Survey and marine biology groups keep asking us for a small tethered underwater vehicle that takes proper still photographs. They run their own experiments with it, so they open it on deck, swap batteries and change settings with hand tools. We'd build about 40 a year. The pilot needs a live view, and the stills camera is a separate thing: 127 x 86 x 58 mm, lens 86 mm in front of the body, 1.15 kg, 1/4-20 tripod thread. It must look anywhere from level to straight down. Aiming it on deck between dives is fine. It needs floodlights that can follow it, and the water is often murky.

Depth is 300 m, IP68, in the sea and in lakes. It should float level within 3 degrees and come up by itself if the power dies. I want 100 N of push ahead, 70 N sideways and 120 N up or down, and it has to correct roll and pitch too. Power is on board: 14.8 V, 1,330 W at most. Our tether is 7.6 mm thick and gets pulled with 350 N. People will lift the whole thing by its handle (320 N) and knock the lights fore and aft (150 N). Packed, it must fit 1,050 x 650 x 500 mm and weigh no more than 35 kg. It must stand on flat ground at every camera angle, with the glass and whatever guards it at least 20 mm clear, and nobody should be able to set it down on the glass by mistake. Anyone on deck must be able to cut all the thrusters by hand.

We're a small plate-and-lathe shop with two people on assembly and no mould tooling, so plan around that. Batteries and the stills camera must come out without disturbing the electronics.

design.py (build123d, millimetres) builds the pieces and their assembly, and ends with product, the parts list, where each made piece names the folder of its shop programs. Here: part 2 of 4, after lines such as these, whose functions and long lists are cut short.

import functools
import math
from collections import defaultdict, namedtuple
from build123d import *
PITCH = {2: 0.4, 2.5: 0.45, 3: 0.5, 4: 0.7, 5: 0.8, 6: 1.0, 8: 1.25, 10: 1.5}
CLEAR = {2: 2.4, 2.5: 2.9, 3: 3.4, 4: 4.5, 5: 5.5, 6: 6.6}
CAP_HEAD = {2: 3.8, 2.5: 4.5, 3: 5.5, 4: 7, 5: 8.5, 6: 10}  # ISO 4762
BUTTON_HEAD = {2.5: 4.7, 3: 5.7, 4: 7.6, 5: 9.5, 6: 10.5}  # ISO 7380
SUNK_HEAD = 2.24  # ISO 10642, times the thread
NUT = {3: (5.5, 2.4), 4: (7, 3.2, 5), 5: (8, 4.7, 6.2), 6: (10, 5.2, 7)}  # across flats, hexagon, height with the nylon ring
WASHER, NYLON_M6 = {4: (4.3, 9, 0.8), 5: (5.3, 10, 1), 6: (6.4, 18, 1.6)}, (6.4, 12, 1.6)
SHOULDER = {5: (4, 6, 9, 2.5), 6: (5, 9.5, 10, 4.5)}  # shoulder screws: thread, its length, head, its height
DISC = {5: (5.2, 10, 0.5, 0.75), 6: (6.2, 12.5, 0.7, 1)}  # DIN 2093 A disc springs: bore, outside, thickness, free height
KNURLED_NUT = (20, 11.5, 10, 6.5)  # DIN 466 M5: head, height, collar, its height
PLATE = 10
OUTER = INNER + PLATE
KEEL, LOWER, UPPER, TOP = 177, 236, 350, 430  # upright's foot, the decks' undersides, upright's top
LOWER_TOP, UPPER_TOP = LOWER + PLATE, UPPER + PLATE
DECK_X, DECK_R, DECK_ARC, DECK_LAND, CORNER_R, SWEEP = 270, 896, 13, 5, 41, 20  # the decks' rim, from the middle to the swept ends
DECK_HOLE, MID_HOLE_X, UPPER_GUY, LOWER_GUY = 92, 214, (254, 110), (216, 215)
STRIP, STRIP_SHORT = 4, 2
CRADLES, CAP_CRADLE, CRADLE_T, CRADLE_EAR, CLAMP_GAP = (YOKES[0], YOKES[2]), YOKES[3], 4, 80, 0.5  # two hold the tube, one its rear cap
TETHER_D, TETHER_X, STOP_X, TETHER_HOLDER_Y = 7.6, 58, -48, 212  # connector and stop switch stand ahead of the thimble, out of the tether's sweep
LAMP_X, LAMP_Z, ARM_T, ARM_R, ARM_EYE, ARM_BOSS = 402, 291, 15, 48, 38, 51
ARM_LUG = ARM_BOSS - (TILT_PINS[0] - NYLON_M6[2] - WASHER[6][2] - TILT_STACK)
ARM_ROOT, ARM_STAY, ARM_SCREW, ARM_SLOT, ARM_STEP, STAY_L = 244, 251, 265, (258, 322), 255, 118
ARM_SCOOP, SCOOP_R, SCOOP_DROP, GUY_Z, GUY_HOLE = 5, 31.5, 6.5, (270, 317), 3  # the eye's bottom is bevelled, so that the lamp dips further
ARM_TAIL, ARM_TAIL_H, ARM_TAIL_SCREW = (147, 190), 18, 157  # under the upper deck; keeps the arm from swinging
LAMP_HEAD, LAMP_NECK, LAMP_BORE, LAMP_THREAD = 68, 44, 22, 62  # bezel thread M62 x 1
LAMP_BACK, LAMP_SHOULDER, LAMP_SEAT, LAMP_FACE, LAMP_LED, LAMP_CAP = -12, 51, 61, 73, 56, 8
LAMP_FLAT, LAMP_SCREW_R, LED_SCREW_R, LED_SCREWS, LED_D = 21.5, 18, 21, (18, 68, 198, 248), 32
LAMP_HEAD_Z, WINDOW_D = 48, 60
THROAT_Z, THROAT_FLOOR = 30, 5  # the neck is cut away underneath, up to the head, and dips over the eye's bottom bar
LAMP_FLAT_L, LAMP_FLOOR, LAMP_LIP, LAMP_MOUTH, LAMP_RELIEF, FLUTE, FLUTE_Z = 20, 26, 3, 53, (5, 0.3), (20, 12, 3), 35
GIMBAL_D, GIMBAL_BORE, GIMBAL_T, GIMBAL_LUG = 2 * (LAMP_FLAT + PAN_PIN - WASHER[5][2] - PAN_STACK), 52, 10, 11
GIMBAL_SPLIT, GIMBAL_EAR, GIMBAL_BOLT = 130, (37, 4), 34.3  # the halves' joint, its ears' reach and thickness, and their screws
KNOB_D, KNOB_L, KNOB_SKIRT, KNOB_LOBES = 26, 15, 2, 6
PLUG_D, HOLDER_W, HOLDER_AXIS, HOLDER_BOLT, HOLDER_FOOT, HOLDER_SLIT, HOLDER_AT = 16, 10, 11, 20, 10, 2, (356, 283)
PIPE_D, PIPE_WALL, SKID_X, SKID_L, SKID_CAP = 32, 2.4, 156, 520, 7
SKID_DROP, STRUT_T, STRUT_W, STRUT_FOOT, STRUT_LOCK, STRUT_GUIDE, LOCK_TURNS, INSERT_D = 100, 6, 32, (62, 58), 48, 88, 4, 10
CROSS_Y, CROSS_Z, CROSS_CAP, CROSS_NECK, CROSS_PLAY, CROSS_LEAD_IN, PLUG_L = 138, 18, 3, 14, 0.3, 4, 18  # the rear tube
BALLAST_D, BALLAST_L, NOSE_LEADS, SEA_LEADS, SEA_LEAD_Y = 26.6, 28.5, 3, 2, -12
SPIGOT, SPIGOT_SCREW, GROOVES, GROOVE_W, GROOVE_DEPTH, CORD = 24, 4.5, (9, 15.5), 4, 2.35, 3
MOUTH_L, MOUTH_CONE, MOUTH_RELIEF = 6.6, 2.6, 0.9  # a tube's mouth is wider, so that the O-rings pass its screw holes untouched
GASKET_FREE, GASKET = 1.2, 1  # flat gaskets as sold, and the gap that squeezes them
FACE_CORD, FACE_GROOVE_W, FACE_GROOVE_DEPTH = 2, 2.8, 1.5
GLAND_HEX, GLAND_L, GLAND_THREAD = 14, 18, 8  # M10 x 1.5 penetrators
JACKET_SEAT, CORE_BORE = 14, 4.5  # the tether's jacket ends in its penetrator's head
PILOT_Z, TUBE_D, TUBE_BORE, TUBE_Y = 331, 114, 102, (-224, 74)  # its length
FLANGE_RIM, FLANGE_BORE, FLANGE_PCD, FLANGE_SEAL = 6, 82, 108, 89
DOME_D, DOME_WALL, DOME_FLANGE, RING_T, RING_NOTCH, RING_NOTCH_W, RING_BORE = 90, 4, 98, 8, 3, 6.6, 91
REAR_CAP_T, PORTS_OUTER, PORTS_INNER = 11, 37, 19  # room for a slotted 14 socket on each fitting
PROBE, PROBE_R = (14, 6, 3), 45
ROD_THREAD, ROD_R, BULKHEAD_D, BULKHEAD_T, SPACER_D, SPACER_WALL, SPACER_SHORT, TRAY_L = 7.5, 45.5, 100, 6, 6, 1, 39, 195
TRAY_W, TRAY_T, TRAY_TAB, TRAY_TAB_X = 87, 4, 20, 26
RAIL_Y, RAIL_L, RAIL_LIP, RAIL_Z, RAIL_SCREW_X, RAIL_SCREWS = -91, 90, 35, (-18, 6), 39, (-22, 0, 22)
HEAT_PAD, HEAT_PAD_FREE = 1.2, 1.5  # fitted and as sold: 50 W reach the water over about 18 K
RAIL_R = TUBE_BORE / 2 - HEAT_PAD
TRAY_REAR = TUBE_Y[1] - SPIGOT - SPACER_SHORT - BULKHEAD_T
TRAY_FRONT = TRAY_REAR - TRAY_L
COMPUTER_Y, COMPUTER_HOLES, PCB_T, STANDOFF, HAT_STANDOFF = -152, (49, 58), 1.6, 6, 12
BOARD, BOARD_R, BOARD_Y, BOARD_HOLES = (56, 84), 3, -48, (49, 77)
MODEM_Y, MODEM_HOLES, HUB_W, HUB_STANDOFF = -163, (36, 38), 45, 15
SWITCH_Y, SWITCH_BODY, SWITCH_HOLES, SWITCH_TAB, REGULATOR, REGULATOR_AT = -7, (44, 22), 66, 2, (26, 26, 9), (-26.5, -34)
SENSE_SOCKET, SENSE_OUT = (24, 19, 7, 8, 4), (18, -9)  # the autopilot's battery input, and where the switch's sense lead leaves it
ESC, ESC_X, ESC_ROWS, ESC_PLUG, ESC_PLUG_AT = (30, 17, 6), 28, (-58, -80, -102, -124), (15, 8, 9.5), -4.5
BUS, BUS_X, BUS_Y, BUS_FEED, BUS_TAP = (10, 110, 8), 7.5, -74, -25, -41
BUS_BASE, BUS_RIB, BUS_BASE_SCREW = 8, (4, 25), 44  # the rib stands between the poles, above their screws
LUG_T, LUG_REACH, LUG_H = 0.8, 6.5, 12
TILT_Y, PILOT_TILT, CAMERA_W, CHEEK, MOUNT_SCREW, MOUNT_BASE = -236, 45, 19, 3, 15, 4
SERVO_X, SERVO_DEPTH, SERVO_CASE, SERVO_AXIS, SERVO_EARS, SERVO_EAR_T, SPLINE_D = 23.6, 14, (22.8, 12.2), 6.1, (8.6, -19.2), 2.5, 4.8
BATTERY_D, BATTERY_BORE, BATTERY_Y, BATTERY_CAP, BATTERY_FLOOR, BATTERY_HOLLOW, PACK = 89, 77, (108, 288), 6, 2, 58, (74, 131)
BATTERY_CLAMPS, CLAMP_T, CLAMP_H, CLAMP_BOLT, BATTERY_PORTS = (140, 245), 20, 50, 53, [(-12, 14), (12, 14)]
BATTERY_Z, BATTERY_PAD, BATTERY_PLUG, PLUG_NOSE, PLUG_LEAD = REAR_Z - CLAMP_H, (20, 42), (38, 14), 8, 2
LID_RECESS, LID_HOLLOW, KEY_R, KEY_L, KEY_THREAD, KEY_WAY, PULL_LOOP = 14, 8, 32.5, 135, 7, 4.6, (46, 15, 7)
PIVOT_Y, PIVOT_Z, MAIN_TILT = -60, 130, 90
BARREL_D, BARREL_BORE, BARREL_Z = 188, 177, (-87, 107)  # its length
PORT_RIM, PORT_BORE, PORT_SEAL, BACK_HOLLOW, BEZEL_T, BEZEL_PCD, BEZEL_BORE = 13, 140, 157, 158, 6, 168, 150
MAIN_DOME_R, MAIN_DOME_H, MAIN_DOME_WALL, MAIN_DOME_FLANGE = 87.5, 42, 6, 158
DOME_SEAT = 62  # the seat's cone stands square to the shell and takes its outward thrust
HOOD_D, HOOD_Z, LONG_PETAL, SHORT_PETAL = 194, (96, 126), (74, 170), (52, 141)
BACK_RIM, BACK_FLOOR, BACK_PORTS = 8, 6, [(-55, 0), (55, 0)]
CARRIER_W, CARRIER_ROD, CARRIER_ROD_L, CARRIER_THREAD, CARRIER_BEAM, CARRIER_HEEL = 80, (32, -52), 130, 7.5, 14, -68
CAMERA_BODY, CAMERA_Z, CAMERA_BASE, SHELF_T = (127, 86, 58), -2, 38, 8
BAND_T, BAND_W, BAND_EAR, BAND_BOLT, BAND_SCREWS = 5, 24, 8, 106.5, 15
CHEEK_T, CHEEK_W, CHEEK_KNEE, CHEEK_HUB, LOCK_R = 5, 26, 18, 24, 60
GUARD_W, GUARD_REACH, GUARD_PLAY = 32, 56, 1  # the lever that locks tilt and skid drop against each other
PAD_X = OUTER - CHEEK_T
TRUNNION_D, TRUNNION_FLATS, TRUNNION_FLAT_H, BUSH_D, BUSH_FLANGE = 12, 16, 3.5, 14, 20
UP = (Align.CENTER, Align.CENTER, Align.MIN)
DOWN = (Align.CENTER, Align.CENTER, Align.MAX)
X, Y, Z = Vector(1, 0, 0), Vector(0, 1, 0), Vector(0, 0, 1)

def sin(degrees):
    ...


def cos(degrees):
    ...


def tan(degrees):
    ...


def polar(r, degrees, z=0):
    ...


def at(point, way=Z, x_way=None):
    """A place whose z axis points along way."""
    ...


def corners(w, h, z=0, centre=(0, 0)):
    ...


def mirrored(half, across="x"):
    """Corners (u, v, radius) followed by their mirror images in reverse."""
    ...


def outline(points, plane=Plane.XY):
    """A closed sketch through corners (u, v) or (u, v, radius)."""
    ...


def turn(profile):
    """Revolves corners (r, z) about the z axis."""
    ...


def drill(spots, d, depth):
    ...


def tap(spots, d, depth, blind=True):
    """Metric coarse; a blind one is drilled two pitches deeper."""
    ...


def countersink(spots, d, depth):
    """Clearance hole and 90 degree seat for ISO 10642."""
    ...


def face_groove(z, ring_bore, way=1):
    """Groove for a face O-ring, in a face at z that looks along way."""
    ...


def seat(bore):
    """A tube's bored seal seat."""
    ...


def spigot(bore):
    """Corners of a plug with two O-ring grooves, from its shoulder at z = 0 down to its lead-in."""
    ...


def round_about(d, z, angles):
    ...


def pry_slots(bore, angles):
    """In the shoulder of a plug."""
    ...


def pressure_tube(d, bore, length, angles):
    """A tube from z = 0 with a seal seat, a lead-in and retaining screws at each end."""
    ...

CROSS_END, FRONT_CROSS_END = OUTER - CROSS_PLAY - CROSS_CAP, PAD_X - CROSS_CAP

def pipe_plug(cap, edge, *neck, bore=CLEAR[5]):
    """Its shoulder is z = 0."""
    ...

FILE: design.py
def make_ballast_lead():
    with BuildPart() as lead:
        Cylinder(BALLAST_D / 2, BALLAST_L, align=UP)
        chamfer(lead.edges().filter_by(GeomType.CIRCLE), 1)
        drill([(0, 0, BALLAST_L)], CLEAR[5], BALLAST_L)
    return lead.part


def make_skid_plug():
    with BuildPart() as plug:
        pipe_plug(SKID_CAP, 1.5)
    return plug.part


def make_cross_plug():
    r, end = CROSS_NECK / 2, OUTER + PLATE - CROSS_END
    with BuildPart() as plug:  # its neck reaches through the leg to the strut
        pipe_plug(CROSS_CAP, 0.5, (r, CROSS_CAP), (r, end - 0.5), (r - 0.5, end))
    return plug.part


def make_front_plug():
    with BuildPart() as plug:  # tapped M5 for the side bracket's screw
        pipe_plug(CROSS_CAP, 0.5, bore=5)
    return plug.part


# ---------------------------------------------------------------- lamps
def make_lamp_arm():
    """x outboard, y up."""
    low, high, hook = LAMP_Z - ARM_R, LAMP_Z + ARM_R, MID_HOLE_X + DECK_HOLE / 2 - 0.7
    tip, web, edge = LAMP_X + ARM_BOSS, LAMP_X - ARM_BOSS, DECK_X + STRIP
    with BuildPart() as arm:
        with BuildSketch() as shape:
            add(outline([(ARM_ROOT, LOWER, 2), (hook, LOWER, 1), (hook, LOWER_TOP), (edge + 4, LOWER_TOP, 6), (edge + 10, low, 6), (tip, low, ARM_R - 6), (tip, high, ARM_R - 6),
                         (edge + 6, high, 8), (edge - 2, UPPER, 3), (ARM_TAIL[0], UPPER, 2), (ARM_TAIL[0], UPPER - ARM_TAIL_H, 4), (ARM_TAIL[1], UPPER - ARM_TAIL_H, 20), (ARM_ROOT, ARM_SLOT[1], 20),
                         (web, ARM_SLOT[1], 6), (web, ARM_SLOT[0], 12), (edge + 30, ARM_SLOT[0], 30), (edge + 11, ARM_SLOT[0] + 3, 3), (edge + 4, ARM_STEP, 4), (ARM_ROOT, ARM_STEP, 2)]))
            with Locations((hook + 2.2, LOWER_TOP - 2.2)):
                Circle(3.2, mode=Mode.SUBTRACT)  # lets the hook seat on the deck's corner
        extrude(amount=ARM_T / 2, both=True)
        with BuildSketch() as eye:
            with Locations((LAMP_X, LAMP_Z)):
                Circle(ARM_EYE)
                Rectangle(2 * ARM_LUG, 3 * ARM_EYE, mode=Mode.INTERSECT)
            fillet(eye.vertices(), 6)
        extrude(amount=ARM_T / 2, both=True, mode=Mode.SUBTRACT)
        with Locations(*[at((LAMP_X, LAMP_Z - SCOOP_DROP, s * ARM_T / 2), -s * Z) for s in (-1, 1)]):
            Cone(SCOOP_R + ARM_SCOOP, SCOOP_R, ARM_SCOOP, align=UP, mode=Mode.SUBTRACT)
        drill([at((LAMP_X + s * ARM_BOSS, LAMP_Z, 0), s * X) for s in (-1, 1)], 6.2, ARM_BOSS - ARM_LUG)
        drill([(HOLDER_AT[0], z, ARM_T / 2) for z in GUY_Z], GUY_HOLE, ARM_T)
        drill([(*HOLDER_AT, ARM_T / 2)], CLEAR[4], ARM_T)
        tap([at((ARM_SCREW, UPPER, 0), Y)], 4, 12)
        tap([at((ARM_TAIL_SCREW, UPPER, 0), Y)], 5, ARM_TAIL_H, blind=False)
        drill([at((ARM_SCREW, LOWER_TOP, 0), -Y)], CLEAR[4], ARM_STEP - LOWER_TOP)
        drill([at((ARM_STAY, UPPER, 0), Y)], CLEAR[5], UPPER - ARM_SLOT[1])
        tap([at((ARM_STAY, LOWER, 0), -Y)], 5, ARM_STEP - LOWER, blind=False)
    return arm.part


LAMP_CAP_SCREWS = [polar(LAMP_SCREW_R, a) for a in range(45, 360, 90)]
LAMP_FACE_SEAL, LAMP_CAP_SEAL, LAMP_WIRE_R, DRIVER_Z, DRIVER_L = 53, 25, 7, -6, 24
WIRE_WAY, WIRE_WAY_DEPTH, WIRE_WAY_END = 4.5, 4.5, 22.2  # the slot runs on past the LED's rim, under the holder's terminals
LED_WIRE, LED_TERMINALS = 1.3, [(WIRE_WAY_END, s * 1.2) for s in (-1, 1)]  # 22 AWG, PTFE


def make_lamp_body():
    """z forward from the pivot."""
    head, neck, thread = LAMP_HEAD / 2, LAMP_NECK / 2, LAMP_THREAD / 2
    with BuildPart() as body:
        turn([(LAMP_BORE / 2, LAMP_BACK), (neck - 0.5, LAMP_BACK), (neck, LAMP_BACK + 0.5), (neck, LAMP_HEAD_Z), (head, LAMP_HEAD_Z), (head, LAMP_SHOULDER),
              (thread - 1, LAMP_SHOULDER), (thread - 1, LAMP_SHOULDER + 3), (thread, LAMP_SHOULDER + 3), (thread, LAMP_SEAT - 0.7), (thread - 0.7, LAMP_SEAT), (25, LAMP_SEAT), (25, LAMP_LED),
              (0, LAMP_LED), (0, LAMP_FLOOR), (LAMP_BORE / 2, LAMP_FLOOR)])
        face_groove(LAMP_SEAT, LAMP_FACE_SEAL)
        for angle in (0, 90, 180):
            with BuildSketch(Plane(polar(neck - FLUTE[2], angle, FLUTE_Z), Z, polar(1, angle))):
                SlotOverall(*FLUTE[:2])  # cooling flutes
            extrude(amount=FLUTE[2] + 1, mode=Mode.SUBTRACT)
        with Locations((0, -THROAT_FLOOR, THROAT_Z)):
            Box(LAMP_HEAD, neck, LAMP_HEAD_Z - THROAT_Z, align=(Align.CENTER, Align.MAX, Align.MIN), mode=Mode.SUBTRACT)
        with Locations(*round_about(2 * LAMP_FLAT, 0, (90, 270))):
            Box(LAMP_FLAT_L, LAMP_FLAT_L, 2, align=UP, mode=Mode.SUBTRACT)
        tap(round_about(2 * LAMP_FLAT, 0, (90, 270)), 4, 7.1)
        tap([at(p + Z * LAMP_BACK, -Z) for p in LAMP_CAP_SCREWS], 3, 9)
        tap([polar(LED_SCREW_R, a, LAMP_LED) for a in LED_SCREWS], 2.5, 4.5)
        drill([(LAMP_WIRE_R, 0, LAMP_LED)], WIRE_WAY, LAMP_LED - LAMP_FLOOR)
        with BuildSketch(Plane.XY.offset(LAMP_LED)):
            SlotCenterPoint(((LAMP_WIRE_R + WIRE_WAY_END) / 2, 0), (WIRE_WAY_END, 0), WIRE_WAY)  # leads the wires out to the holder
        extrude(amount=-WIRE_WAY_DEPTH, mode=Mode.SUBTRACT)
    return body.part


def gimbal_screw(z):
    """On the axis of the screw in a half's drilled ear, z above the joint."""
    return at(polar(GIMBAL_BOLT, GIMBAL_SPLIT) + polar(z, GIMBAL_SPLIT - 90), polar(1, GIMBAL_SPLIT - 90))


def make_gimbal_ring():
    """One of its two like halves. The ring tilts in the arm about x; the lamp pans in it about y."""
    side, lug, r, (reach, ear), joint = ARM_LUG - NYLON_M6[2], LAMP_FLAT + WASHER[5][2], GIMBAL_D / 2 + 0.5, GIMBAL_EAR, Rot(0, 0, GIMBAL_SPLIT)
    with BuildPart() as ring:
        with BuildSketch() as section:
            Circle(r)
            Rectangle(2 * side, GIMBAL_D, mode=Mode.INTERSECT)
            Rectangle(2 * side, NYLON_M6[1])
            fillet([v for v in section.vertices() if GIMBAL_D / 2 - 1 < abs(v.X) < side - 1], 2.2)
            with Locations(joint):
                RectangleRounded(2 * reach, 2 * ear, 1)
                with Locations(*[(s * r, -ear - 2.2) for s in (-1, 1)]):
                    Circle(2.2, mode=Mode.SUBTRACT)  # seats the screw's head beside the ear
            Circle(GIMBAL_BORE / 2, mode=Mode.SUBTRACT)
            with Locations((0, lug + 3)):
                Rectangle(GIMBAL_LUG, 6)
            fillet([v for v in section.vertices() if abs(math.hypot(v.X, v.Y) - GIMBAL_BORE / 2) < 0.01 and v.Y > lug], 2.2)
            with Locations(joint):
                Rectangle(3 * reach, 2 * reach, align=(Align.CENTER, Align.MIN), mode=Mode.SUBTRACT)
        extrude(amount=GIMBAL_T / 2, both=True)
        tap(round_about(2 * side, 0, (0,)), 5, side - GIMBAL_BORE / 2 + 0.5, blind=False)
        drill(round_about(GIMBAL_D, 0, (90,)), 5.1, GIMBAL_D / 2 - lug)
        drill([gimbal_screw(0) * Rot(180, 0, 0)], CLEAR[2.5], ear)
        tap([Rot(0, 0, 180) * gimbal_screw(0)], 2.5, ear, blind=False)
    return ring.part


def make_lamp_knob():
    """Bought; pressed on to the head of the inboard pivot, which stands on z = 0."""
    _, _, head, high = SHOULDER[6]
    with BuildPart() as knob:
        with BuildSketch(Plane.XY.offset(-KNOB_SKIRT)):
            Circle(KNOB_D / 2)
            with PolarLocations(KNOB_D / 2 + 5, KNOB_LOBES):
                Circle(6.5, mode=Mode.SUBTRACT)
        extrude(amount=KNOB_L)
        chamfer(knob.edges().group_by(Axis.Z)[-1], 1)
        Cylinder(DISC[6][1] / 2 + 0.5, KNOB_SKIRT, align=DOWN, mode=Mode.SUBTRACT)
        Cylinder(head / 2 - 0.04, high, align=UP, mode=Mode.SUBTRACT)
    return knob.part


def make_lamp_bezel():
    head, thread, glass = LAMP_HEAD / 2, LAMP_THREAD / 2, LAMP_FACE - LAMP_LIP
    mouth, relief, end = LAMP_MOUTH / 2, thread + LAMP_RELIEF[1], glass - LAMP_RELIEF[0]
    with BuildPart() as bezel:
        turn([(thread + 0.5, LAMP_SHOULDER), (head, LAMP_SHOULDER), (head, LAMP_FACE - 1.5), (head - 1.5, LAMP_FACE), (mouth + 1.5, LAMP_FACE), (mouth, glass + 1), (mouth, glass),
              (relief, glass), (relief, end), (thread, end), (thread, LAMP_SHOULDER + 0.5)])
    return bezel.part


def make_lamp_cap():
    """Its sealing face is z = 0."""
    r = LAMP_NECK / 2
    with BuildPart() as cap:
        turn([(0, 0), (r - 0.5, 0), (r, 0.5), (r, LAMP_CAP - 0.5), (r - 0.5, LAMP_CAP), (0, LAMP_CAP)])
        face_groove(0, LAMP_CAP_SEAL, -1)
        drill([p + Z * LAMP_CAP for p in LAMP_CAP_SCREWS], CLEAR[3], LAMP_CAP)
        tap([(0, 0, LAMP_CAP)], 10, LAMP_CAP, blind=False)
    return cap.part


def make_lamp_window():
    with BuildPart() as window:
        Cylinder(WINDOW_D / 2, LAMP_FACE - LAMP_LIP - GASKET - LAMP_SEAT, align=UP)
    return window.part


def flat_gasket(d, bore):
    with BuildPart() as gasket:
        turn([(bore / 2, 0), (d / 2, 0), (d / 2, GASKET_FREE), (bore / 2, GASKET_FREE)])
    return gasket.part


def make_window_gasket():
    return flat_gasket(WINDOW_D, LAMP_MOUTH)


def make_led():
    with BuildPart() as led:
        turn([(0, 0), (LED_D / 2 + 2, 0), (LED_D / 2 + 2, 1.5), (LED_D / 2 - 0.2, 1.5), (LED_D / 2 - 0.2, 2.8), (0, 2.8)])
    return led.part


def make_led_holder():
    """Its two spring contacts press on the LED's rim; the wires push into their terminals from behind."""
    with BuildPart() as holder:
        turn([(LED_D / 2 + 2.1, 0), (24.7, 0), (24.7, 3), (LED_D / 2, 3), (LED_D / 2, 1.5), (LED_D / 2 + 2.1, 1.5)])
        drill([polar(LED_SCREW_R, a, 3) for a in LED_SCREWS], CLEAR[2.5], 3)
        drill([at((*p, 0), -Z) for p in LED_TERMINALS], LED_WIRE + 0.2, 2.2)
    return holder.part


def make_led_driver():
    with BuildPart() as driver:
        Cylinder(LAMP_BORE / 2 - 0.1, DRIVER_L, align=UP)
    return driver.part


def make_connector_holder():
    """Stands on z = 0; its screw draws the slit shut on a connector that lies along x."""
    r = PLUG_D / 2
    with BuildPart() as holder:
        extrude(outline([(-HOLDER_BOLT - 6, 0), (r + 3, 0), (r + 3, HOLDER_AXIS + r + 3, r), (-r - 3, HOLDER_AXIS + r + 3, r), (-r - 3, HOLDER_FOOT, 2), (-HOLDER_BOLT - 6, HOLDER_FOOT, 2)], Plane.YZ), HOLDER_W / 2, both=True)
        drill([at((HOLDER_W / 2, 0, HOLDER_AXIS), X)], PLUG_D, HOLDER_W)
        with Locations((0, 0, HOLDER_FOOT / 2)):
            Box(HOLDER_W, 2 * HOLDER_BOLT, HOLDER_SLIT, align=(Align.CENTER, Align.MAX, Align.CENTER), mode=Mode.SUBTRACT)
        drill([(0, -HOLDER_BOLT, HOLDER_FOOT)], CLEAR[4], HOLDER_FOOT)
    return holder.part


def make_lamp_connector():
    """Bought angled wet connector: along z from the holder's middle; its lead leaves along y."""
    with BuildPart() as connector:
        turn([(0, -28), (5, -28), (PLUG_D / 2, -25), (PLUG_D / 2, 16), (PLUG_D / 2 - 1, 17), (0, 17)])
        with Locations(at((0, 0, 11), Y)):
            Cylinder(5, 14, align=UP)
    return connector.part


def make_tether_connector():
    with BuildPart() as connector:
        turn([(0, -22), (5.5, -22), (PLUG_D / 2, -12), (PLUG_D / 2, 6), (10, 6), (10, 24), (7, 24), (7, 14), (0, 14)])
    return connector.part


def make_stop_switch():
    with BuildPart() as switch:  # potted, with a winged knob
        turn([(0, -22), (5.5, -22), (PLUG_D / 2, -12), (PLUG_D / 2, 6), (10, 6), (10, 13), (9, 14), (0, 14)])
        with Locations((0, 0, 14)):
            Box(5, 17, 10, align=UP)
    return switch.part


# ---------------------------------------------------------------- electronics housing
FLANGE_SCREWS = [polar(FLANGE_PCD / 2, a) for a in range(30, 390, 60)]
TIE_RODS = [polar(ROD_R, a) for a in range(45, 360, 90)]
OUTER_PORTS = {a: polar(PORTS_OUTER, a) for a in range(-165, 180, 30)}
INNER_PORTS = {a: polar(PORTS_INNER, a) for a in range(0, 360, 60)}
SIDES = (0, 180)


def make_electronics_tube():
    with BuildPart() as tube:
        pressure_tube(TUBE_D, TUBE_BORE, TUBE_Y[1] - TUBE_Y[0], SIDES)
    return tube.part


def plug_screws(bore, angles, depth=6):
    """Blind, and outboard of the O-rings."""
    tap(round_about(seat(bore) + 2 * MOUTH_RELIEF, -SPIGOT_SCREW, angles), 3, depth + MOUTH_RELIEF)


def make_seal_flange():
    """Its shoulder is z = 0."""
    r = TUBE_D / 2
    with BuildPart() as flange:
        turn([(FLANGE_BORE / 2, FLANGE_RIM), (r - 0.3, FLANGE_RIM), (r, FLANGE_RIM - 0.3), (r, 0), *spigot(TUBE_BORE), (FLANGE_BORE / 2, -SPIGOT)])
        face_groove(FLANGE_RIM, FLANGE_SEAL)
        tap([p + Z * FLANGE_RIM for p in FLANGE_SCREWS], 3, FLANGE_RIM, blind=False)
        tap([at(p - Z * SPIGOT, -Z) for p in TIE_RODS], 3, ROD_THREAD)
        plug_screws(TUBE_BORE, SIDES)
        pry_slots(TUBE_BORE, SIDES)
    return flange.part


def make_dome_ring():
    r, recess = TUBE_D / 2, DOME_FLANGE / 2 + 0.2
    with BuildPart() as ring:
        turn([(recess, 0), (r, 0), (r, RING_T - 1), (r - 1, RING_T), (RING_BORE / 2 + 1, RING_T), (RING_BORE / 2, RING_T - 1), (RING_BORE / 2, DOME_WALL + GASKET), (recess, DOME_WALL + GASKET)])
        with BuildSketch(Plane.XY.offset(RING_T)):
            with PolarLocations(FLANGE_PCD / 2 + 4, len(FLANGE_SCREWS), 30):
                SlotCenterToCenter(8, RING_NOTCH_W)
        extrude(amount=-RING_NOTCH, mode=Mode.SUBTRACT)
        drill([p + Z * RING_T for p in FLANGE_SCREWS], 3.2, RING_T)
    return ring.part


def make_pilot_dome():
    r, inside = DOME_D / 2, DOME_D / 2 - DOME_WALL
    with BuildPart() as dome:
        with BuildSketch(Plane.XZ):
            with BuildLine():
                Polyline((inside, RING_T), (inside, 0), (DOME_FLANGE / 2, 0), (DOME_FLANGE / 2, DOME_WALL), (r, DOME_WALL), (r, RING_T))
                CenterArc((0, RING_T), r, 0, 90)
                CenterArc((0, RING_T), inside, 0, 90)
                Line((0, RING_T + r), (0, RING_T + inside))
            make_face()
        revolve(axis=Axis.Z)
    return dome.part


def make_pilot_gasket():
    return flat_gasket(DOME_FLANGE, RING_BORE)


def make_rear_cap():
    r = TUBE_D / 2
    with BuildPart() as cap:
        turn([(0, 0), (r - 0.3, 0), (r, 0.3), (r, REAR_CAP_T - 0.3), (r - 0.3, REAR_CAP_T), (0, REAR_CAP_T)])
        drill([p + Z * REAR_CAP_T for p in FLANGE_SCREWS], 3.2, REAR_CAP_T)
        tap([p + Z * REAR_CAP_T for p in (*OUTER_PORTS.values(), *INNER_PORTS.values())], 10, REAR_CAP_T, blind=False)
    return cap.part


def gland(height, bore=0, top=6):
    """An M10 bulkhead fitting on z = 0, with the groove for its O-ring."""
    turn([(0, -GLAND_THREAD), (4.3, -GLAND_THREAD), (5, 0.7 - GLAND_THREAD), (5, 1.15), (6.9, 1.15), (6.9, 0), (8, 0), (8, 2), (top, 2), (top, height - 1), (top - 1, height), (0, height)])
    hexagon(GLAND_HEX, 2, 5)
    if bore:
        drill([(0, 0, height)], bore, height + GLAND_THREAD)


def hexagon(across, z, height, mode=Mode.ADD):
    with BuildSketch(Plane.XY.offset(z)) as sketch:
        RegularPolygon(across / 2, 6, major_radius=False)
    extrude(sketch.sketch, height, mode=mode)


def make_penetrator():
    with BuildPart() as penetrator:
        gland(GLAND_L, 6.5)
    return penetrator.part


def make_tether_penetrator():
    with BuildPart() as penetrator:
        gland(GLAND_L, CORE_BORE)
        drill([(0, 0, GLAND_L)], TETHER_D + 0.2, JACKET_SEAT)
    return penetrator.part


def make_vent_plug():
    with BuildPart() as plug:
        gland(14)
    return plug.part


def make_blank_plug():
    with BuildPart() as plug:
        gland(8.5)
    return plug.part


def make_depth_sensor():
    with BuildPart() as sensor:
        gland(9)
        drill([(0, 0, 9)], 3.5, 3)
    return sensor.part


def make_bulkhead():
    with BuildPart() as bulkhead:
        with BuildSketch():
            Circle(BULKHEAD_D / 2)
            with Locations(*[(s * TRAY_TAB_X, 0) for s in (-1, 1)]):
                SlotCenterToCenter(TRAY_TAB, TRAY_T + 0.2, mode=Mode.SUBTRACT)
        extrude(amount=BULKHEAD_T)
        with BuildSketch() as windows:
            Circle(ROD_R - 4.5)
            Rectangle(BULKHEAD_D, 12, mode=Mode.SUBTRACT)
            Rectangle(9, BULKHEAD_D, mode=Mode.SUBTRACT)
            fillet(windows.vertices(), 3.2)
        extrude(amount=BULKHEAD_T, mode=Mode.SUBTRACT)
        drill([p + Z * BULKHEAD_T for p in TIE_RODS], CLEAR[3], BULKHEAD_T)
        tap([(0, s * MOUNT_SCREW, BULKHEAD_T) for s in (-1, 1)], 3, BULKHEAD_T, blind=False)
    return bulkhead.part


def spacer(length):
    with BuildPart() as tube:
        Cylinder(SPACER_D / 2, length, align=UP)
        drill([(0, 0, length)], SPACER_D - 2 * SPACER_WALL, length)
    return tube.part


def make_short_spacer():
    return spacer(SPACER_SHORT)


def make_long_spacer():
    return spacer(TRAY_L)


STANDOFFS_ABOVE = [*corners(*COMPUTER_HOLES, centre=(0, COMPUTER_Y)), *corners(*BOARD_HOLES, centre=(0, BOARD_Y))]
STANDOFFS_BELOW = corners(*MODEM_HOLES, centre=(0, MODEM_Y))
SWITCH_SCREWS, BUS_SCREWS = mirrored([(SWITCH_HOLES / 2, SWITCH_Y)]), [(0, BUS_Y + s * BUS_BASE_SCREW) for s in (-1, 1)]
RAIL_SPOTS = mirrored([(RAIL_SCREW_X, RAIL_Y + y) for y in RAIL_SCREWS])

def make_tray():
    """The controllers' heat spreader, with y as in the vehicle"""
    with BuildPart() as tray:
        with BuildSketch():
            with Locations((0, TRAY_REAR - TRAY_L / 2)):
                Rectangle(TRAY_W, TRAY_L - 0.2)
                with Locations(*[(s * TRAY_TAB_X, 0) for s in (-1, 1)]):
                    RectangleRounded(TRAY_TAB, TRAY_L + 2 * BULKHEAD_T - 1, 1)
        extrude(amount=TRAY_T)
        tap([p + Z * TRAY_T for p in (*STANDOFFS_ABOVE, *STANDOFFS_BELOW)], 2.5, TRAY_T, blind=False)
        tap([(*p, TRAY_T) for p in (*SWITCH_SCREWS, *RAIL_SPOTS)], 3, TRAY_T, blind=False)
        drill([(*p, TRAY_T) for p in BUS_SCREWS], CLEAR[3], TRAY_T)
    return tray.part


def along_tube(r, mode):
    with Locations(at((0, 0, 0), Y)):
        Cylinder(r, 2 * RAIL_L, mode=mode)


def make_heat_rail():
    """Leads the tray's heat out to the wall of the tube, whose axis is y"""
    low, high = RAIL_Z
    with BuildPart() as rail:
        extrude(outline([(RAIL_LIP, TRAY_T / 2), (TRAY_W / 2, TRAY_T / 2), (TRAY_W / 2, low), (TUBE_D / 2, low), (TUBE_D / 2, high), (RAIL_LIP, high)], Plane.XZ), RAIL_L / 2, both=True)
        along_tube(RAIL_R, Mode.INTERSECT)
        drill([(RAIL_SCREW_X, y, high) for y in RAIL_SCREWS], CLEAR[3], high - TRAY_T / 2)
    return rail.part


def make_heat_pad():
    """On the rail's round face; its slick skin slides in the tube"""
    with BuildPart() as pad:
        with Locations((TUBE_D / 2, 0, sum(RAIL_Z) / 2)):
            Box(TUBE_D / 2, RAIL_L, RAIL_Z[1] - RAIL_Z[0] - 1)
        along_tube(RAIL_R + HEAT_PAD_FREE, Mode.INTERSECT)
        along_tube(RAIL_R, Mode.SUBTRACT)
    return pad.part


def circuit_card(w, l, holes, y=0):
    with BuildSketch() as card:
        with Locations((0, y)):
            RectangleRounded(w, l, BOARD_R)
    extrude(card.sketch, PCB_T)
    drill(corners(*holes, PCB_T), 2.7, PCB_T)


def parts_on(*boxes, z=PCB_T):
    for x, y, w, l, h in boxes:
        with Locations((x, y, z)):
            Box(w, l, h, align=UP)


def make_interconnect_board():
    with BuildPart() as board:
        circuit_card(*BOARD, BOARD_HOLES)
    return board.part


def make_computer():
    with BuildPart() as computer:
        circuit_card(56, 85, COMPUTER_HOLES, 10)
        parts_on((0, -3, 15, 15, 2.4), (-18, 43, 16, 19, 13.5), (1, 44, 14, 17, 16), (19, 44, 14, 17, 16), (-24.5, 0, 5, 51, HAT_STANDOFF), (23, -18, 7, 9, 3))
    return computer.part


def make_autopilot():
    with BuildPart() as autopilot:
        circuit_card(56, 65, COMPUTER_HOLES)
        parts_on((0, 0, 10, 10, 1.5), (0, 26, 36, 8, 6), (0, -27, 24, 6, 4), SENSE_SOCKET)
    return autopilot.part


def make_tether_interface():
    with BuildPart() as modem:
        circuit_card(62, 45, MODEM_HOLES)
        parts_on((0, 0, 24, 26, 5), (-22, 0, 16, 20, 13), (24, 0, 9, 20, 9))
    return modem.part


def make_ethernet_switch():
    with BuildPart() as hub:
        circuit_card(HUB_W, HUB_W, MODEM_HOLES)
        parts_on((2, 0, 14, 14, 2), (2.5 - HUB_W / 2, 0, 5, 30, 4))
    return hub.part


def make_regulator():
    with BuildPart() as regulator:
        Box(*REGULATOR, align=UP)
    return regulator.part


BUS_TOP = BUS_BASE + BUS[2]


def make_power_switch():
    """Its two output tabs are bolted straight to the bus bars"""
    reach = SWITCH_Y - BUS_FEED
    with BuildPart() as module:
        parts_on((0, 0, SWITCH_HOLES + 8, 12, 4), (0, 0, *SWITCH_BODY, BUS_TOP + SWITCH_TAB), z=0)
        parts_on(*[(s * BUS_X, reach - 2, BUS[0], 16, SWITCH_TAB) for s in (-1, 1)], z=BUS_TOP)
        drill([(s * BUS_X, reach, BUS_TOP + SWITCH_TAB) for s in (-1, 1)], CLEAR[5], SWITCH_TAB)
        drill([(x, 0, 4) for x, y in SWITCH_SCREWS], CLEAR[3], 4)
    return module.part


def make_leak_probe():
    with BuildPart() as probe:
        Box(*PROBE, align=UP)
    return probe.part


def make_speed_controller():
    """With the keyed screw plug that takes its thruster's three phases"""
    with BuildPart() as controller:
        Box(*ESC, align=UP)
        fillet(controller.edges().group_by(Axis.Z)[-1].filter_by(Axis.X), 1.5)
        parts_on((0, -ESC_PLUG_AT, *ESC_PLUG), z=ESC[2] - 1.5)
    return controller.part


BUS_TERMINALS = [BUS_Y - y for y in (*ESC_ROWS, BUS_TAP)]  # along the bar as it hangs, upside down
BUS_MOUNTS = [BUS_Y - (a + b) / 2 for a, b in (ESC_ROWS[:2], ESC_ROWS[2:])]


def make_bus_bar():
    with BuildPart() as bar:
        Box(*BUS, align=UP)
        tap([(0, y, BUS[2]) for y in BUS_TERMINALS], 3, BUS[2], blind=False)
        tap([(0, BUS_Y - BUS_FEED, BUS[2])], 5, BUS[2], blind=False)
        countersink([(0, y, BUS[2]) for y in BUS_MOUNTS], 3, BUS[2])
    return bar.part


def make_bus_base():
    with BuildPart() as base:
        with BuildSketch():
            RectangleRounded(2 * BUS_X + BUS[0], BUS[1], 2)
        extrude(amount=BUS_BASE)
        Box(BUS_RIB[0], BUS[1], BUS_RIB[1], align=UP)
        tap([at((0, s * BUS_BASE_SCREW, 0), -Z) for s in (-1, 1)], 3, BUS_BASE - 2.5)
        tap([(s * BUS_X, y, BUS_BASE) for s in (-1, 1) for y in BUS_MOUNTS], 3, BUS_BASE, blind=False)
    return base.part


def make_ring_lug():
    """Bought, bent square: its barrel stands up at +y"""
    with BuildPart() as lug:
        with BuildSketch():
            Circle(3)
            Rectangle(4, LUG_REACH, align=(Align.CENTER, Align.MIN))
        extrude(amount=LUG_T)
        with Locations((0, LUG_REACH)):
            Cylinder(2.2, LUG_H, align=UP)
        drill([(0, 0, LUG_T)], 3.2, LUG_T)
        drill([(0, LUG_REACH, LUG_H)], 2.5, LUG_H - 3)
    return lug.part


# The pilot camera's pieces share one frame: the tilt axis is x, and z points forward.
MOUNT_Z = TILT_Y - TRAY_FRONT + BULKHEAD_T
CAMERA_BACK, CHEEK_X = -4, CAMERA_W / 2 + 0.2
CAMERA_SCREWS = [(-5, -5.5), (5, 5.5)]
SERVO_ARM_T = 7
SERVO_ARM = (SERVO_X - SERVO_EAR_T - SERVO_ARM_T, SERVO_X - SERVO_EAR_T)


def make_camera_mount():
    left = -CHEEK_X - CHEEK - 0.3
    with BuildPart() as mount:
        extrude(outline(mirrored([(left - 4, 10, 2), (-5, MOUNT_SCREW + 5, 3), (5, MOUNT_SCREW + 5, 3), (SERVO_ARM[1], 10, 2)], "y"), Plane.XY.offset(MOUNT_Z)), MOUNT_BASE, dir=Z)
        for x, thick, tip in ((left - 4, 4, 10), (SERVO_ARM[0], SERVO_ARM_T, 13)):
            extrude(outline(mirrored([(9, MOUNT_Z + 1), (12, -8, 20), (12, tip, 9)]), Plane.YZ.offset(x)), thick, dir=X)
        with Locations((sum(SERVO_ARM) / 2, 0, SERVO_AXIS - SERVO_CASE[0] / 2)):
            Box(SERVO_ARM_T, SERVO_CASE[1] + 0.5, SERVO_CASE[0] + 0.5, mode=Mode.SUBTRACT)
        drill([at((SERVO_ARM[1], 0, z), X) for z in SERVO_EARS], 1.7, SERVO_ARM_T)
        drill([at((left, 0, 0), X)], 3.3, 4)
        drill([(0, s * MOUNT_SCREW, MOUNT_Z + MOUNT_BASE) for s in (-1, 1)], CLEAR[3], MOUNT_BASE)
    return mount.part


def make_camera_cradle():
    back = CAMERA_BACK - CHEEK
    with BuildPart() as cradle:
        extrude(outline(mirrored([(11, back, 2), (11, 14, 9)]), Plane.YZ), CHEEK_X + CHEEK, both=True)
        with Locations((0, 0, CAMERA_BACK)):
            Box(2 * CHEEK_X, 30, 30, align=UP, mode=Mode.SUBTRACT)
        drill([at((CHEEK_X + CHEEK, 0, 0), X)], SPLINE_D + 0.3, CHEEK)  # bonded onto the servo's 21-tooth spline
        drill([at((-CHEEK_X - CHEEK, 0, 0), -X)], 3.2, CHEEK)
        drill([(*p, CAMERA_BACK) for p in CAMERA_SCREWS], CLEAR[2], CHEEK)
        drill([(0, 0, CAMERA_BACK)], 6, CHEEK)
    return cradle.part


def make_pilot_camera():
    with BuildPart() as camera:
        with Locations((0, 0, CAMERA_BACK)):
            Box(CAMERA_W, CAMERA_W, 14, align=UP)
        turn([(0, 10), (6, 10), (6, 15), (7.5, 15), (7.5, 23), (5.5, 23), (4.5, 22), (0, 22.5)])
        drill([at((*p, CAMERA_BACK), -Z) for p in CAMERA_SCREWS], 2, 4.5)
    return camera.part


def make_servo_case():
    """Ears' underside on z = 0, output along z, the long end toward -x."""
    middle = SERVO_AXIS - SERVO_CASE[0] / 2
    with BuildPart() as case:
        with Locations((middle, 0, -SERVO_DEPTH)):
            Box(*SERVO_CASE, SERVO_DEPTH + 6.8, align=UP)
        fillet(case.edges().filter_by(Axis.Z), 1)
        with Locations((middle, 0, 0)):
            Box(32.3, SERVO_CASE[1], SERVO_EAR_T, align=UP)
        with Locations((0, 0, 6.8)):
            Cylinder(5.8, 3.8, align=UP)
        drill([(x, 0, SERVO_EAR_T) for x in SERVO_EARS], 2.3, SERVO_EAR_T)
        drill([(0, 0, 10.6)], SPLINE_D + 0.1, 4)
    return case.part


def make_servo_output():
    with BuildPart() as output:
        with Locations((0, 0, 6.7)):
            Cylinder(SPLINE_D / 2, 7.1, align=UP)
        with Locations((0, 0, 12.4)):
            with PolarLocations(SPLINE_D / 2, 21):
                Box(0.4, 0.3, 2.8, mode=Mode.SUBTRACT)
    return output.part


# ---------------------------------------------------------------- battery housing
def make_battery_tube():
    with BuildPart() as tube:
        pressure_tube(BATTERY_D, BATTERY_BORE, BATTERY_Y[1] - BATTERY_Y[0], SIDES)
    return tube.part


def battery_cap(floor, *recess):
    r = BATTERY_D / 2
    turn([*(recess or [(0, BATTERY_CAP)]), (r - 1, BATTERY_CAP), (r, BATTERY_CAP - 1), (r, 0), *spigot(BATTERY_BORE), (BATTERY_HOLLOW / 2, -SPIGOT), (BATTERY_HOLLOW / 2, floor), (0, floor)])
    plug_screws(BATTERY_BORE, SIDES)
    pry_slots(BATTERY_BORE, SIDES)


def make_battery_front_cap():
    """Stays on the vehicle, with the leads, the plug and the rod that keys the pack."""
    with BuildPart() as cap:
        battery_cap(-BATTERY_FLOOR)
        tap([(*p, BATTERY_CAP) for p in BATTERY_PORTS], 10, BATTERY_CAP + BATTERY_FLOOR, blind=False)
        tap([at((0, -KEY_R, -SPIGOT), -Z)], 4, KEY_THREAD + 1.5)
    return cap.part


LID_FACE = BATTERY_CAP - LID_RECESS


def make_battery_rear_cap():
    """The lid; the vent lies sunk in it."""
    r = BATTERY_HOLLOW / 2
    with BuildPart() as cap:
        battery_cap(LID_HOLLOW - SPIGOT, (0, LID_FACE), (r, LID_FACE), (r, BATTERY_CAP))
        tap([(0, 0, LID_FACE)], 10, LID_FACE + SPIGOT - LID_HOLLOW, blind=False)
    return cap.part


def plug_section(z, inset):
    """The battery plug's outline; one round end keys it."""
    w, h, y = BATTERY_PLUG[0] / 2 - inset, BATTERY_PLUG[1] / 2 - inset, BATTERY_PORTS[0][1]
    return outline([(-w, y - h, 1), (w, y - h, h - 0.5), (w, y + h, h - 0.5), (-w, y + h, 1)], Plane.XY.offset(z))


def make_battery():
    r, end = PACK[0] / 2, PACK[1] / 2
    with BuildPart() as pack:
        Cylinder(r, PACK[1])
        fillet(pack.edges().filter_by(GeomType.CIRCLE), 2)
        extrude(plug_section(end, 1), PLUG_NOSE + 1, dir=-Z, mode=Mode.SUBTRACT)
        with BuildSketch():
            SlotCenterPoint((0, -r), (0, -KEY_R), KEY_WAY)  # runs on the key rod
        extrude(amount=end, both=True, mode=Mode.SUBTRACT)
    return pack.part


def make_battery_plug():
    """In the front cap's frame; its tapered nose finds the pack's socket."""
    straight = SPIGOT + PLUG_NOSE - PLUG_LEAD
    with BuildPart() as plug:
        extrude(plug_section(-BATTERY_FLOOR, 0), SPIGOT - BATTERY_FLOOR, dir=-Z)
        extrude(plug_section(-SPIGOT, 1.5), straight - SPIGOT, dir=-Z)
        loft([plug_section(-straight, 1.5), plug_section(-straight - PLUG_LEAD, 1.5 + PLUG_LEAD)])
        drill([(*p, -BATTERY_FLOOR) for p in BATTERY_PORTS], 6.5, SPIGOT)
    return plug.part


def make_pull_loop():
    """Stuck to the pack's end at z = 0, and folded flat under the lid."""
    length, width, high = PULL_LOOP
    with BuildPart() as loop:
        with BuildSketch(Plane.XZ):
            with Locations((0, high / 2)):
                SlotOverall(length, high)
                SlotOverall(length - 2, high - 2, mode=Mode.SUBTRACT)
        extrude(amount=width / 2, both=True)
    return loop.part


def make_battery_pad():
    with BuildPart() as pad:
        turn([(r, s * BATTERY_PAD[0] / 2) for r, s in ((PACK[0] / 2, -1), (BATTERY_BORE / 2, -1), (BATTERY_BORE / 2, 1), (PACK[0] / 2, 1))])
    return pad.part


def clamp_half():
    extrude(outline(mirrored([(CLAMP_BOLT + 8, CLAMP_GAP, 1), (CLAMP_BOLT + 8, CLAMP_H, 3)])), CLAMP_T / 2, both=True)
    Cylinder(BATTERY_D / 2, CLAMP_T, mode=Mode.SUBTRACT)


def make_battery_saddle():
    with BuildPart() as saddle:
        clamp_half()
        tap([at((s * CLAMP_BOLT, y, 0), way) for s in (-1, 1) for y, way in ((CLAMP_GAP, -Y), (CLAMP_H, Y))], 5, 17)
    return saddle.part


def make_battery_clamp():
    with BuildPart() as clamp:
        clamp_half()
        drill([at((s * CLAMP_BOLT, CLAMP_H, 0), Y) for s in (-1, 1)], CLEAR[5], CLAMP_H)
    return clamp.part


# ---------------------------------------------------------------- main housing
BEZEL_SCREWS = [polar(BEZEL_PCD / 2, a) for a in range(0, 360, 45)]
BARREL_SCREWS, BARREL_PRY = (67.5, 112.5, 247.5, 292.5), (90, 270)  # above and below, where a key reaches them between the legs
DOME_CENTRE = MAIN_DOME_H - MAIN_DOME_R  # below the port's face
PORT_COUNTERBORE = MAIN_DOME_FLANGE + 2 * FACE_GROOVE_DEPTH + 0.1


def on_seat(r):
    """The dome's conical seat at that radius, below the port's face."""
    return DOME_CENTRE + r / tan(DOME_SEAT)


def make_barrel():
    with BuildPart() as barrel:
        pressure_tube(BARREL_D, BARREL_BORE, BARREL_Z[1] - BARREL_Z[0], BARREL_SCREWS)
    return barrel.part


def make_dome_port():
    """The dome's O-ring lies in the counterbore, round the glass's rim."""
    r, bore, land = BARREL_D / 2, PORT_BORE / 2, MAIN_DOME_FLANGE / 2 + 0.1
    recess = [(bore, on_seat(bore)), (land, on_seat(land)), (land, -FACE_GROOVE_W), (PORT_COUNTERBORE / 2, -FACE_GROOVE_W), (PORT_COUNTERBORE / 2, -0.4), (PORT_COUNTERBORE / 2 + 0.3, 0)]
    with BuildPart() as port:
        turn([*((u, PORT_RIM + v) for u, v in recess), (r - 0.5, PORT_RIM), (r, PORT_RIM - 0.5), (r, 0), *spigot(BARREL_BORE), (bore, -SPIGOT)])
        tap([p + Z * PORT_RIM for p in BEZEL_SCREWS], 4, 11.5)
        plug_screws(BARREL_BORE, BARREL_SCREWS)
        tap(round_about(BARREL_D, PORT_RIM / 2, BARREL_SCREWS), 3, 6.5)
        pry_slots(BARREL_BORE, BARREL_PRY)
    return port.part


def make_bezel():
    r, recess = BARREL_D / 2, MAIN_DOME_FLANGE / 2 + 0.2
    with BuildPart() as bezel:
        turn([(recess, 0), (r, 0), (r, BEZEL_T - 0.5), (r - 0.5, BEZEL_T), (BEZEL_BORE / 2 + 2, BEZEL_T), (BEZEL_BORE / 2, BEZEL_T - 2), (BEZEL_BORE / 2, GASKET), (recess, GASKET)])
        drill([p + Z * BEZEL_T for p in BEZEL_SCREWS], CLEAR[4], BEZEL_T)
    return bezel.part


def make_main_dome():
    """The top of its flange is z = 0."""
    inside, flange = MAIN_DOME_R - MAIN_DOME_WALL, MAIN_DOME_FLANGE / 2
    foot, base = (inside * sin(DOME_SEAT), DOME_CENTRE + inside * cos(DOME_SEAT)), (math.sqrt(MAIN_DOME_R ** 2 - DOME_CENTRE ** 2), 0)
    with BuildPart() as dome:
        with BuildSketch(Plane.XZ):
            with BuildLine():
                Polyline(foot, (flange, on_seat(flange)), (flange, 0), base)
                TangentArc((0, MAIN_DOME_H), base, tangent=(1, 0))
                TangentArc((0, MAIN_DOME_H - MAIN_DOME_WALL), foot, tangent=(1, 0))
                Line((0, MAIN_DOME_H), (0, MAIN_DOME_H - MAIN_DOME_WALL))
            make_face()
        revolve(axis=Axis.Z)
    return dome.part


def make_main_gasket():
    return flat_gasket(MAIN_DOME_FLANGE, BEZEL_BORE)


def make_hood():
    """Long petals above and below, short ones at the sides."""
    with BuildPart() as hood:
        with Locations((0, 0, HOOD_Z[0])):
            Box(2 * HOOD_D, 2 * HOOD_D, HOOD_Z[1] - HOOD_Z[0], align=UP)
        for plane, (half, tip) in ((Plane.XZ, LONG_PETAL), (Plane.YZ, SHORT_PETAL)):
            with BuildSketch(plane):
                with BuildLine():
                    ThreePointArc((-half, HOOD_Z[1]), (0, tip), (half, HOOD_Z[1]))
                    Line((-half, HOOD_Z[1]), (half, HOOD_Z[1]))
                make_face()
            extrude(amount=HOOD_D, both=True)
        revolve(outline([(BARREL_D / 2 + 0.2, 0), (HOOD_D / 2, 0), (HOOD_D / 2, 200), (BARREL_D / 2 + 0.2, 200)], Plane.XZ), Axis.Z, mode=Mode.INTERSECT)
        countersink(round_about(HOOD_D, BARREL_Z[1] + PORT_RIM / 2, BARREL_SCREWS), 3, 4)
    return hood.part


def make_back_cap():
    r = BARREL_D / 2
    with BuildPart() as cap:
        turn([(0, BACK_RIM), (r - 3, BACK_RIM), (r, BACK_RIM - 3), (r, 0), *spigot(BARREL_BORE), (BACK_HOLLOW / 2, -SPIGOT), (BACK_HOLLOW / 2, -BACK_FLOOR), (0, -BACK_FLOOR)])
        plug_screws(BARREL_BORE, BARREL_SCREWS)
        pry_slots(BARREL_BORE, BARREL_PRY)
        tap([(*p, BACK_RIM) for p in BACK_PORTS], 10, BACK_RIM + BACK_FLOOR, blind=False)
        tap([at((*p, -BACK_FLOOR), -Z) for p in mirrored([CARRIER_ROD])], 5, CARRIER_THREAD + 1.3)
    return cap.part


CARRIER_Z, CARRIER_FRONT, CARRIER_T, SUPPLY_HOLES = BARREL_Z[0] + BACK_FLOOR, CAMERA_Z + CAMERA_BODY[2] / 2, 6, 36


def make_camera_carrier():
    """In the housing's frame. It slides out forward on two rods, with camera and supply"""
    low, w, length, rods = -CAMERA_BASE - SHELF_T, CARRIER_W / 2, CARRIER_FRONT - CARRIER_Z, mirrored([CARRIER_ROD])
    with BuildPart() as carrier:
        extrude(outline(mirrored([(w, CARRIER_HEEL, 12), (w, 22, 8)]), Plane.XY.offset(CARRIER_Z)), CARRIER_T, dir=Z)
        with Locations((0, low + SHELF_T / 2, CARRIER_Z)):
            Box(CARRIER_W, SHELF_T, length, align=UP)
        with Locations(*[(*p, CARRIER_Z) for p in rods]):
            Box(CARRIER_BEAM, CARRIER_BEAM, length, align=UP)
        with Locations(*[(x, y, CARRIER_Z + length / 2) for x, y in rods]):  # open below between the bearings at their ends
            Box(CLEAR[5], CARRIER_BEAM, length - 30, align=(Align.CENTER, Align.MAX, Align.CENTER), mode=Mode.SUBTRACT)
        for s in (-1, 1):  # the ribs' ends keep the camera square
            back = CAMERA_Z - CAMERA_BODY[2] / 2 - 0.2
            extrude(outline([(low + 1, CARRIER_Z + 1), (15, CARRIER_Z + 1), (-CAMERA_BASE + 6, back), (low + 1, back)], Plane.YZ.offset(s * (w - 4))), 2, both=True)
        drill([(*p, CARRIER_FRONT) for p in rods], CLEAR[5], length)
        with Locations(*[(*p, CARRIER_Z) for p in rods]):
            Cone(CLEAR[5] / 2 + 2, CLEAR[5] / 2, 2, align=UP, mode=Mode.SUBTRACT)  # finds the rods' ends
        drill([(s * SUPPLY_HOLES / 2, 0, CARRIER_Z + CARRIER_T) for s in (-1, 1)], 2.3, CARRIER_T)
        drill([at((0, low, CAMERA_Z), -Y)], 6.6, SHELF_T)  # 1/4-20 tripod screw
    return carrier.part


def make_camera_supply():
    with BuildPart() as supply:
        parts_on((0, 0, SUPPLY_HOLES + 8, 12, 4), (0, 0, 26, 32, 12), z=0)
        drill([(s * SUPPLY_HOLES / 2, 0, 4) for s in (-1, 1)], 3.2, 4)
    return supply.part


def make_main_camera():
    w, h, d = CAMERA_BODY
    front = CAMERA_Z + d / 2
    with BuildPart() as camera:
        extrude(outline(mirrored([(w / 2, -CAMERA_BASE, 6), (w / 2, h - CAMERA_BASE - 16, 10), (24, h - CAMERA_BASE - 16, 4), (16, h - CAMERA_BASE, 5)]), Plane.XY.offset(front)), d, dir=-Z)
        turn([(0, front), (31, front), (31, front + 10), (36, front + 14), (36, front + 50), (34, front + 52), (34, front + 60), (40, front + 66), (40, front + 86), (36, front + 86), (33, front + 80), (20, front + 84), (0, front + 86)])
        drill([at((0, -CAMERA_BASE, CAMERA_Z), -Y)], 6.35, 6.5)
    return camera.part


def make_tripod_screw():
    with BuildPart() as screw:
        turn([(0, -12.7), (2.6, -12.7), (3.175, -12), (3.175, 0), (4.75, 0), (4.75, 6.35), (0, 6.35)])
        hexagon(4.76, 3, 4, Mode.SUBTRACT)
    return screw.part


def make_half_ring():
    """Two of these clamp the barrel; x points to the trunnion."""
    r, tip = BARREL_D / 2, BAND_BOLT + 6.5
    with BuildPart() as ring:
        with BuildSketch() as section:
            Circle(r + BAND_T)
            Rectangle(2 * (CLAMP_GAP + BAND_EAR), 2 * tip)
            Rectangle(PAD_X, 2 * BAND_SCREWS + 14, align=(Align.MIN, Align.CENTER))
            fillet([v for v in section.vertices() if v.X > 1 and abs(math.hypot(v.X, v.Y) - r - BAND_T) < 0.01], 3.2)
            Circle(r, mode=Mode.SUBTRACT)
            with Locations((CLAMP_GAP, 0)):
                Rectangle(2 * tip, 4 * tip, align=(Align.MAX, Align.CENTER), mode=Mode.SUBTRACT)
        extrude(amount=BAND_W / 2, both=True)
        tap([at((PAD_X, 0, 0), X)], 8, PAD_X - r + 1, blind=False)
        tap([at((PAD_X, s * BAND_SCREWS, 0), X) for s in (-1, 1)], 5, PAD_X - r + 3, blind=False)
        drill([at((CLAMP_GAP + BAND_EAR, BAND_BOLT, 0), X)], CLEAR[5], BAND_EAR)
        tap([at((CLAMP_GAP + BAND_EAR, -BAND_BOLT, 0), X)], 5, BAND_EAR, blind=False)
    return ring.part


def side_bracket(hand):
    """Swings with the housing, and carries its clamp screw's nut and the front cross tube: y up, the face z = 0 on the half ring"""
    w, ahead, down = CHEEK_W / 2, -CROSS_Y - PIVOT_Y, CROSS_Z - PIVOT_Z
    arm = [(w, 0), (w, down - w, CHEEK_W), (ahead, down - w), (ahead, down + w), (-w, down + w, CHEEK_KNEE), (-w, 0)]
    with BuildPart() as bracket:
        with BuildSketch():
            add(outline([(hand * u, *rest) for u, *rest in arm[::-hand]]))
            Circle(CHEEK_HUB)
            with Locations((hand * ahead, down)):
                Circle(PIPE_D / 2 - 1)
        extrude(amount=CHEEK_T)
        drill([(0, 0, CHEEK_T)], TRUNNION_D + 0.1, CHEEK_T)
        drill([(0, -LOCK_R, CHEEK_T)], 8.7, CHEEK_T)
        countersink([(hand * ahead, down, CHEEK_T), *((0, s * BAND_SCREWS, CHEEK_T) for s in (-1, 1))], 5, CHEEK_T)
    return bracket.part


def make_side_bracket_right():
    return side_bracket(1)


def make_side_bracket_left():
    return side_bracket(-1)


def make_tilt_guard():
    """Turns on the trunnion's head with the clamp screw, y up. It cannot pass the front strut until the skids are down;
    tilted, it lies over the strut's head, so that they cannot come up"""
    with BuildPart() as guard:
        with BuildSketch():
            SlotCenterPoint((0, (GUARD_REACH - LOCK_R) / 2), (0, GUARD_REACH), GUARD_W)
        extrude(amount=STRUT_T)
        drill([(0, 0, STRUT_T)], BUSH_FLANGE + 0.4, STRUT_T)
        drill([(0, -LOCK_R, STRUT_T)], CLEAR[6], STRUT_T)
    return guard.part


TRUNNION_L, TRUNNION_THREAD, TRUNNION_HEAD = CHEEK_T + PLATE + 1.2, 11, 5


def make_trunnion():
    """Its shoulder is z = 0; thread M8"""
    r, top = TRUNNION_D / 2 - 0.05, TRUNNION_L + TRUNNION_HEAD
    with BuildPart() as pin:
        turn([(0, -TRUNNION_THREAD), (3.1, -TRUNNION_THREAD), (4, 0.9 - TRUNNION_THREAD), (4, -2.5), (3.1, -2.5), (3.1, 0), (r - 0.4, 0), (r, 0.4), (r, TRUNNION_L), (BUSH_FLANGE / 2, TRUNNION_L),
              (BUSH_FLANGE / 2, top - 0.5), (BUSH_FLANGE / 2 - 0.5, top), (0, top)])
        with Locations(*[(s * (TRUNNION_FLATS / 2 + 5), 0, top) for s in (-1, 1)]):
            Box(10, 30, TRUNNION_FLAT_H, align=DOWN, mode=Mode.SUBTRACT)  # flats for a spanner
    return pin.part


def make_bush():
    r = BUSH_D / 2 + 0.04  # sold oversize; the trunnion's head keeps it in the leg
    with BuildPart() as bush:
        turn([(TRUNNION_D / 2, -8), (r - 0.4, -8), (r, -7.2), (r, 0), (BUSH_FLANGE / 2, 0), (BUSH_FLANGE / 2, 1), (TRUNNION_D / 2, 1)])
    return bush.part


# ---------------------------------------------------------------- standard parts
def shank(d, length, top=0):
    return [(0, -length), (0.38 * d, -length), (d / 2, 0.12 * d - length), (d / 2, top)]


def make_cap_screw(d, length):
    r = CAP_HEAD[d] / 2
    with BuildPart() as screw:
        turn([*shank(d, length), (r, 0), (r, 0.9 * d), (r - 0.08 * d, d), (0, d)])
        hexagon(0.8 * d, 0.45 * d, d, Mode.SUBTRACT)
    return screw.part


def make_button_screw(d, length):
    r, h = BUTTON_HEAD[d] / 2, 0.55 * d
    with BuildPart() as screw:
        with BuildSketch(Plane.XZ):
            with BuildLine():
                Polyline((0.4 * r, h), (0, h), *shank(d, length), (r, 0), (r, 0.15 * h))
                ThreePointArc((r, 0.15 * h), (0.76 * r, 0.66 * h), (0.4 * r, h))
            make_face()
        revolve(axis=Axis.Z)
        hexagon(0.6 * d, 0.15 * d, d, Mode.SUBTRACT)
    return screw.part


def make_sunk_screw(d, length):
    r = SUNK_HEAD * d / 2
    with BuildPart() as screw:
        turn([*shank(d, length, d / 2 - r), (r, 0), (0, 0)])
        hexagon(0.6 * d, -0.44 * d, d, Mode.SUBTRACT)
    return screw.part


def make_tapping_screw(d, length):
    r, h = 0.95 * d, 0.83 * d
    with BuildPart() as screw:
        turn([(0, -length), (0.1 * d, -length), (d / 2, 0.8 * d - length), (d / 2, 0), (r, 0), (r, 0.58 * h), (0.65 * r, h), (0, h)])
        with Locations((0, 0, h), Location((0, 0, h), (0, 0, 90))):
            Box(0.9 * d, 0.2 * d, h, mode=Mode.SUBTRACT)
    return screw.part


def make_nut(d):
    across, high, *ring = NUT[d]
    with BuildPart() as nut:
        hexagon(across, 0, high)
        if ring:
            Cylinder(0.46 * across, ring[0], align=UP)
        Cylinder(d / 2, 20, mode=Mode.SUBTRACT)
    return nut.part


def make_dome_nut():
    with BuildPart() as nut:
        hexagon(8, 0, 4)
        turn([(0, 4), (3.8, 4), (3.8, 10, 3.7), (0, 10)])
        Cylinder(2.5, 6, align=UP, mode=Mode.SUBTRACT)
    return nut.part


def make_clinch_nut():
    with BuildPart() as nut:
        turn([(3, -0.9), (4.35, -0.9), (4.35, 0), (5.5, 0), (5.5, 4), (3, 4)])
    return nut.part


def make_washer(bore, outside, thick):
    with BuildPart() as washer:
        turn([(bore / 2, 0), (outside / 2, 0), (outside / 2, thick), (bore / 2, thick)])
    return washer.part


def make_shoulder_screw(d, length):
    """Its shoulder seats on z = 0."""
    m, reach, head, high = SHOULDER[d]
    neck = m / 2 - 0.7 * PITCH[m]
    with BuildPart() as screw:
        turn([*shank(m, reach, -reach / 4), (neck, -reach / 4), (neck, 0), (d / 2 - 0.02, 0), (d / 2 - 0.02, length), (head / 2, length), (head / 2, length + high - 0.4), (head / 2 - 0.4, length + high), (0, length + high)])
        hexagon(d / 2, length + high - 0.4 * d, d, Mode.SUBTRACT)
    return screw.part


def make_disc_spring(d):
    """Unloaded; its outer edge stands on z = 0."""
    bore, outside, thick, free = DISC[d]
    with BuildPart() as disc:
        turn([(outside / 2, 0), (outside / 2, thick), (bore / 2, free), (bore / 2, free - thick)])
    return disc.part


def make_knurled_nut():
    head, high, collar, neck = KNURLED_NUT
    with BuildPart() as nut:
        turn([(2.5, 0), (collar / 2, 0), (collar / 2, neck), (head / 2, neck), (head / 2, high), (2.5, high)])
    return nut.part


def make_rod(d, length):
    with BuildPart() as rod:
        turn([*shank(d, length), (0, 0)])
    return rod.part


def make_pin():
    with BuildPart() as pin:
        turn([(0, 0), (1.2, 0), (1.5, 0.5), (1.5, 7.5), (1.2, 8), (0, 8)])
    return pin.part


def make_standoff(length):
    with BuildPart() as standoff:
        hexagon(5, 0, length)
        turn([*shank(2.5, TRAY_T), (0, 0)])
        drill([(0, 0, length)], 2.5, 5)
    return standoff.part


def make_o_ring(bore, cord):
    with BuildPart() as ring:
        Torus((bore + cord) / 2, cord / 2)
    return ring.part
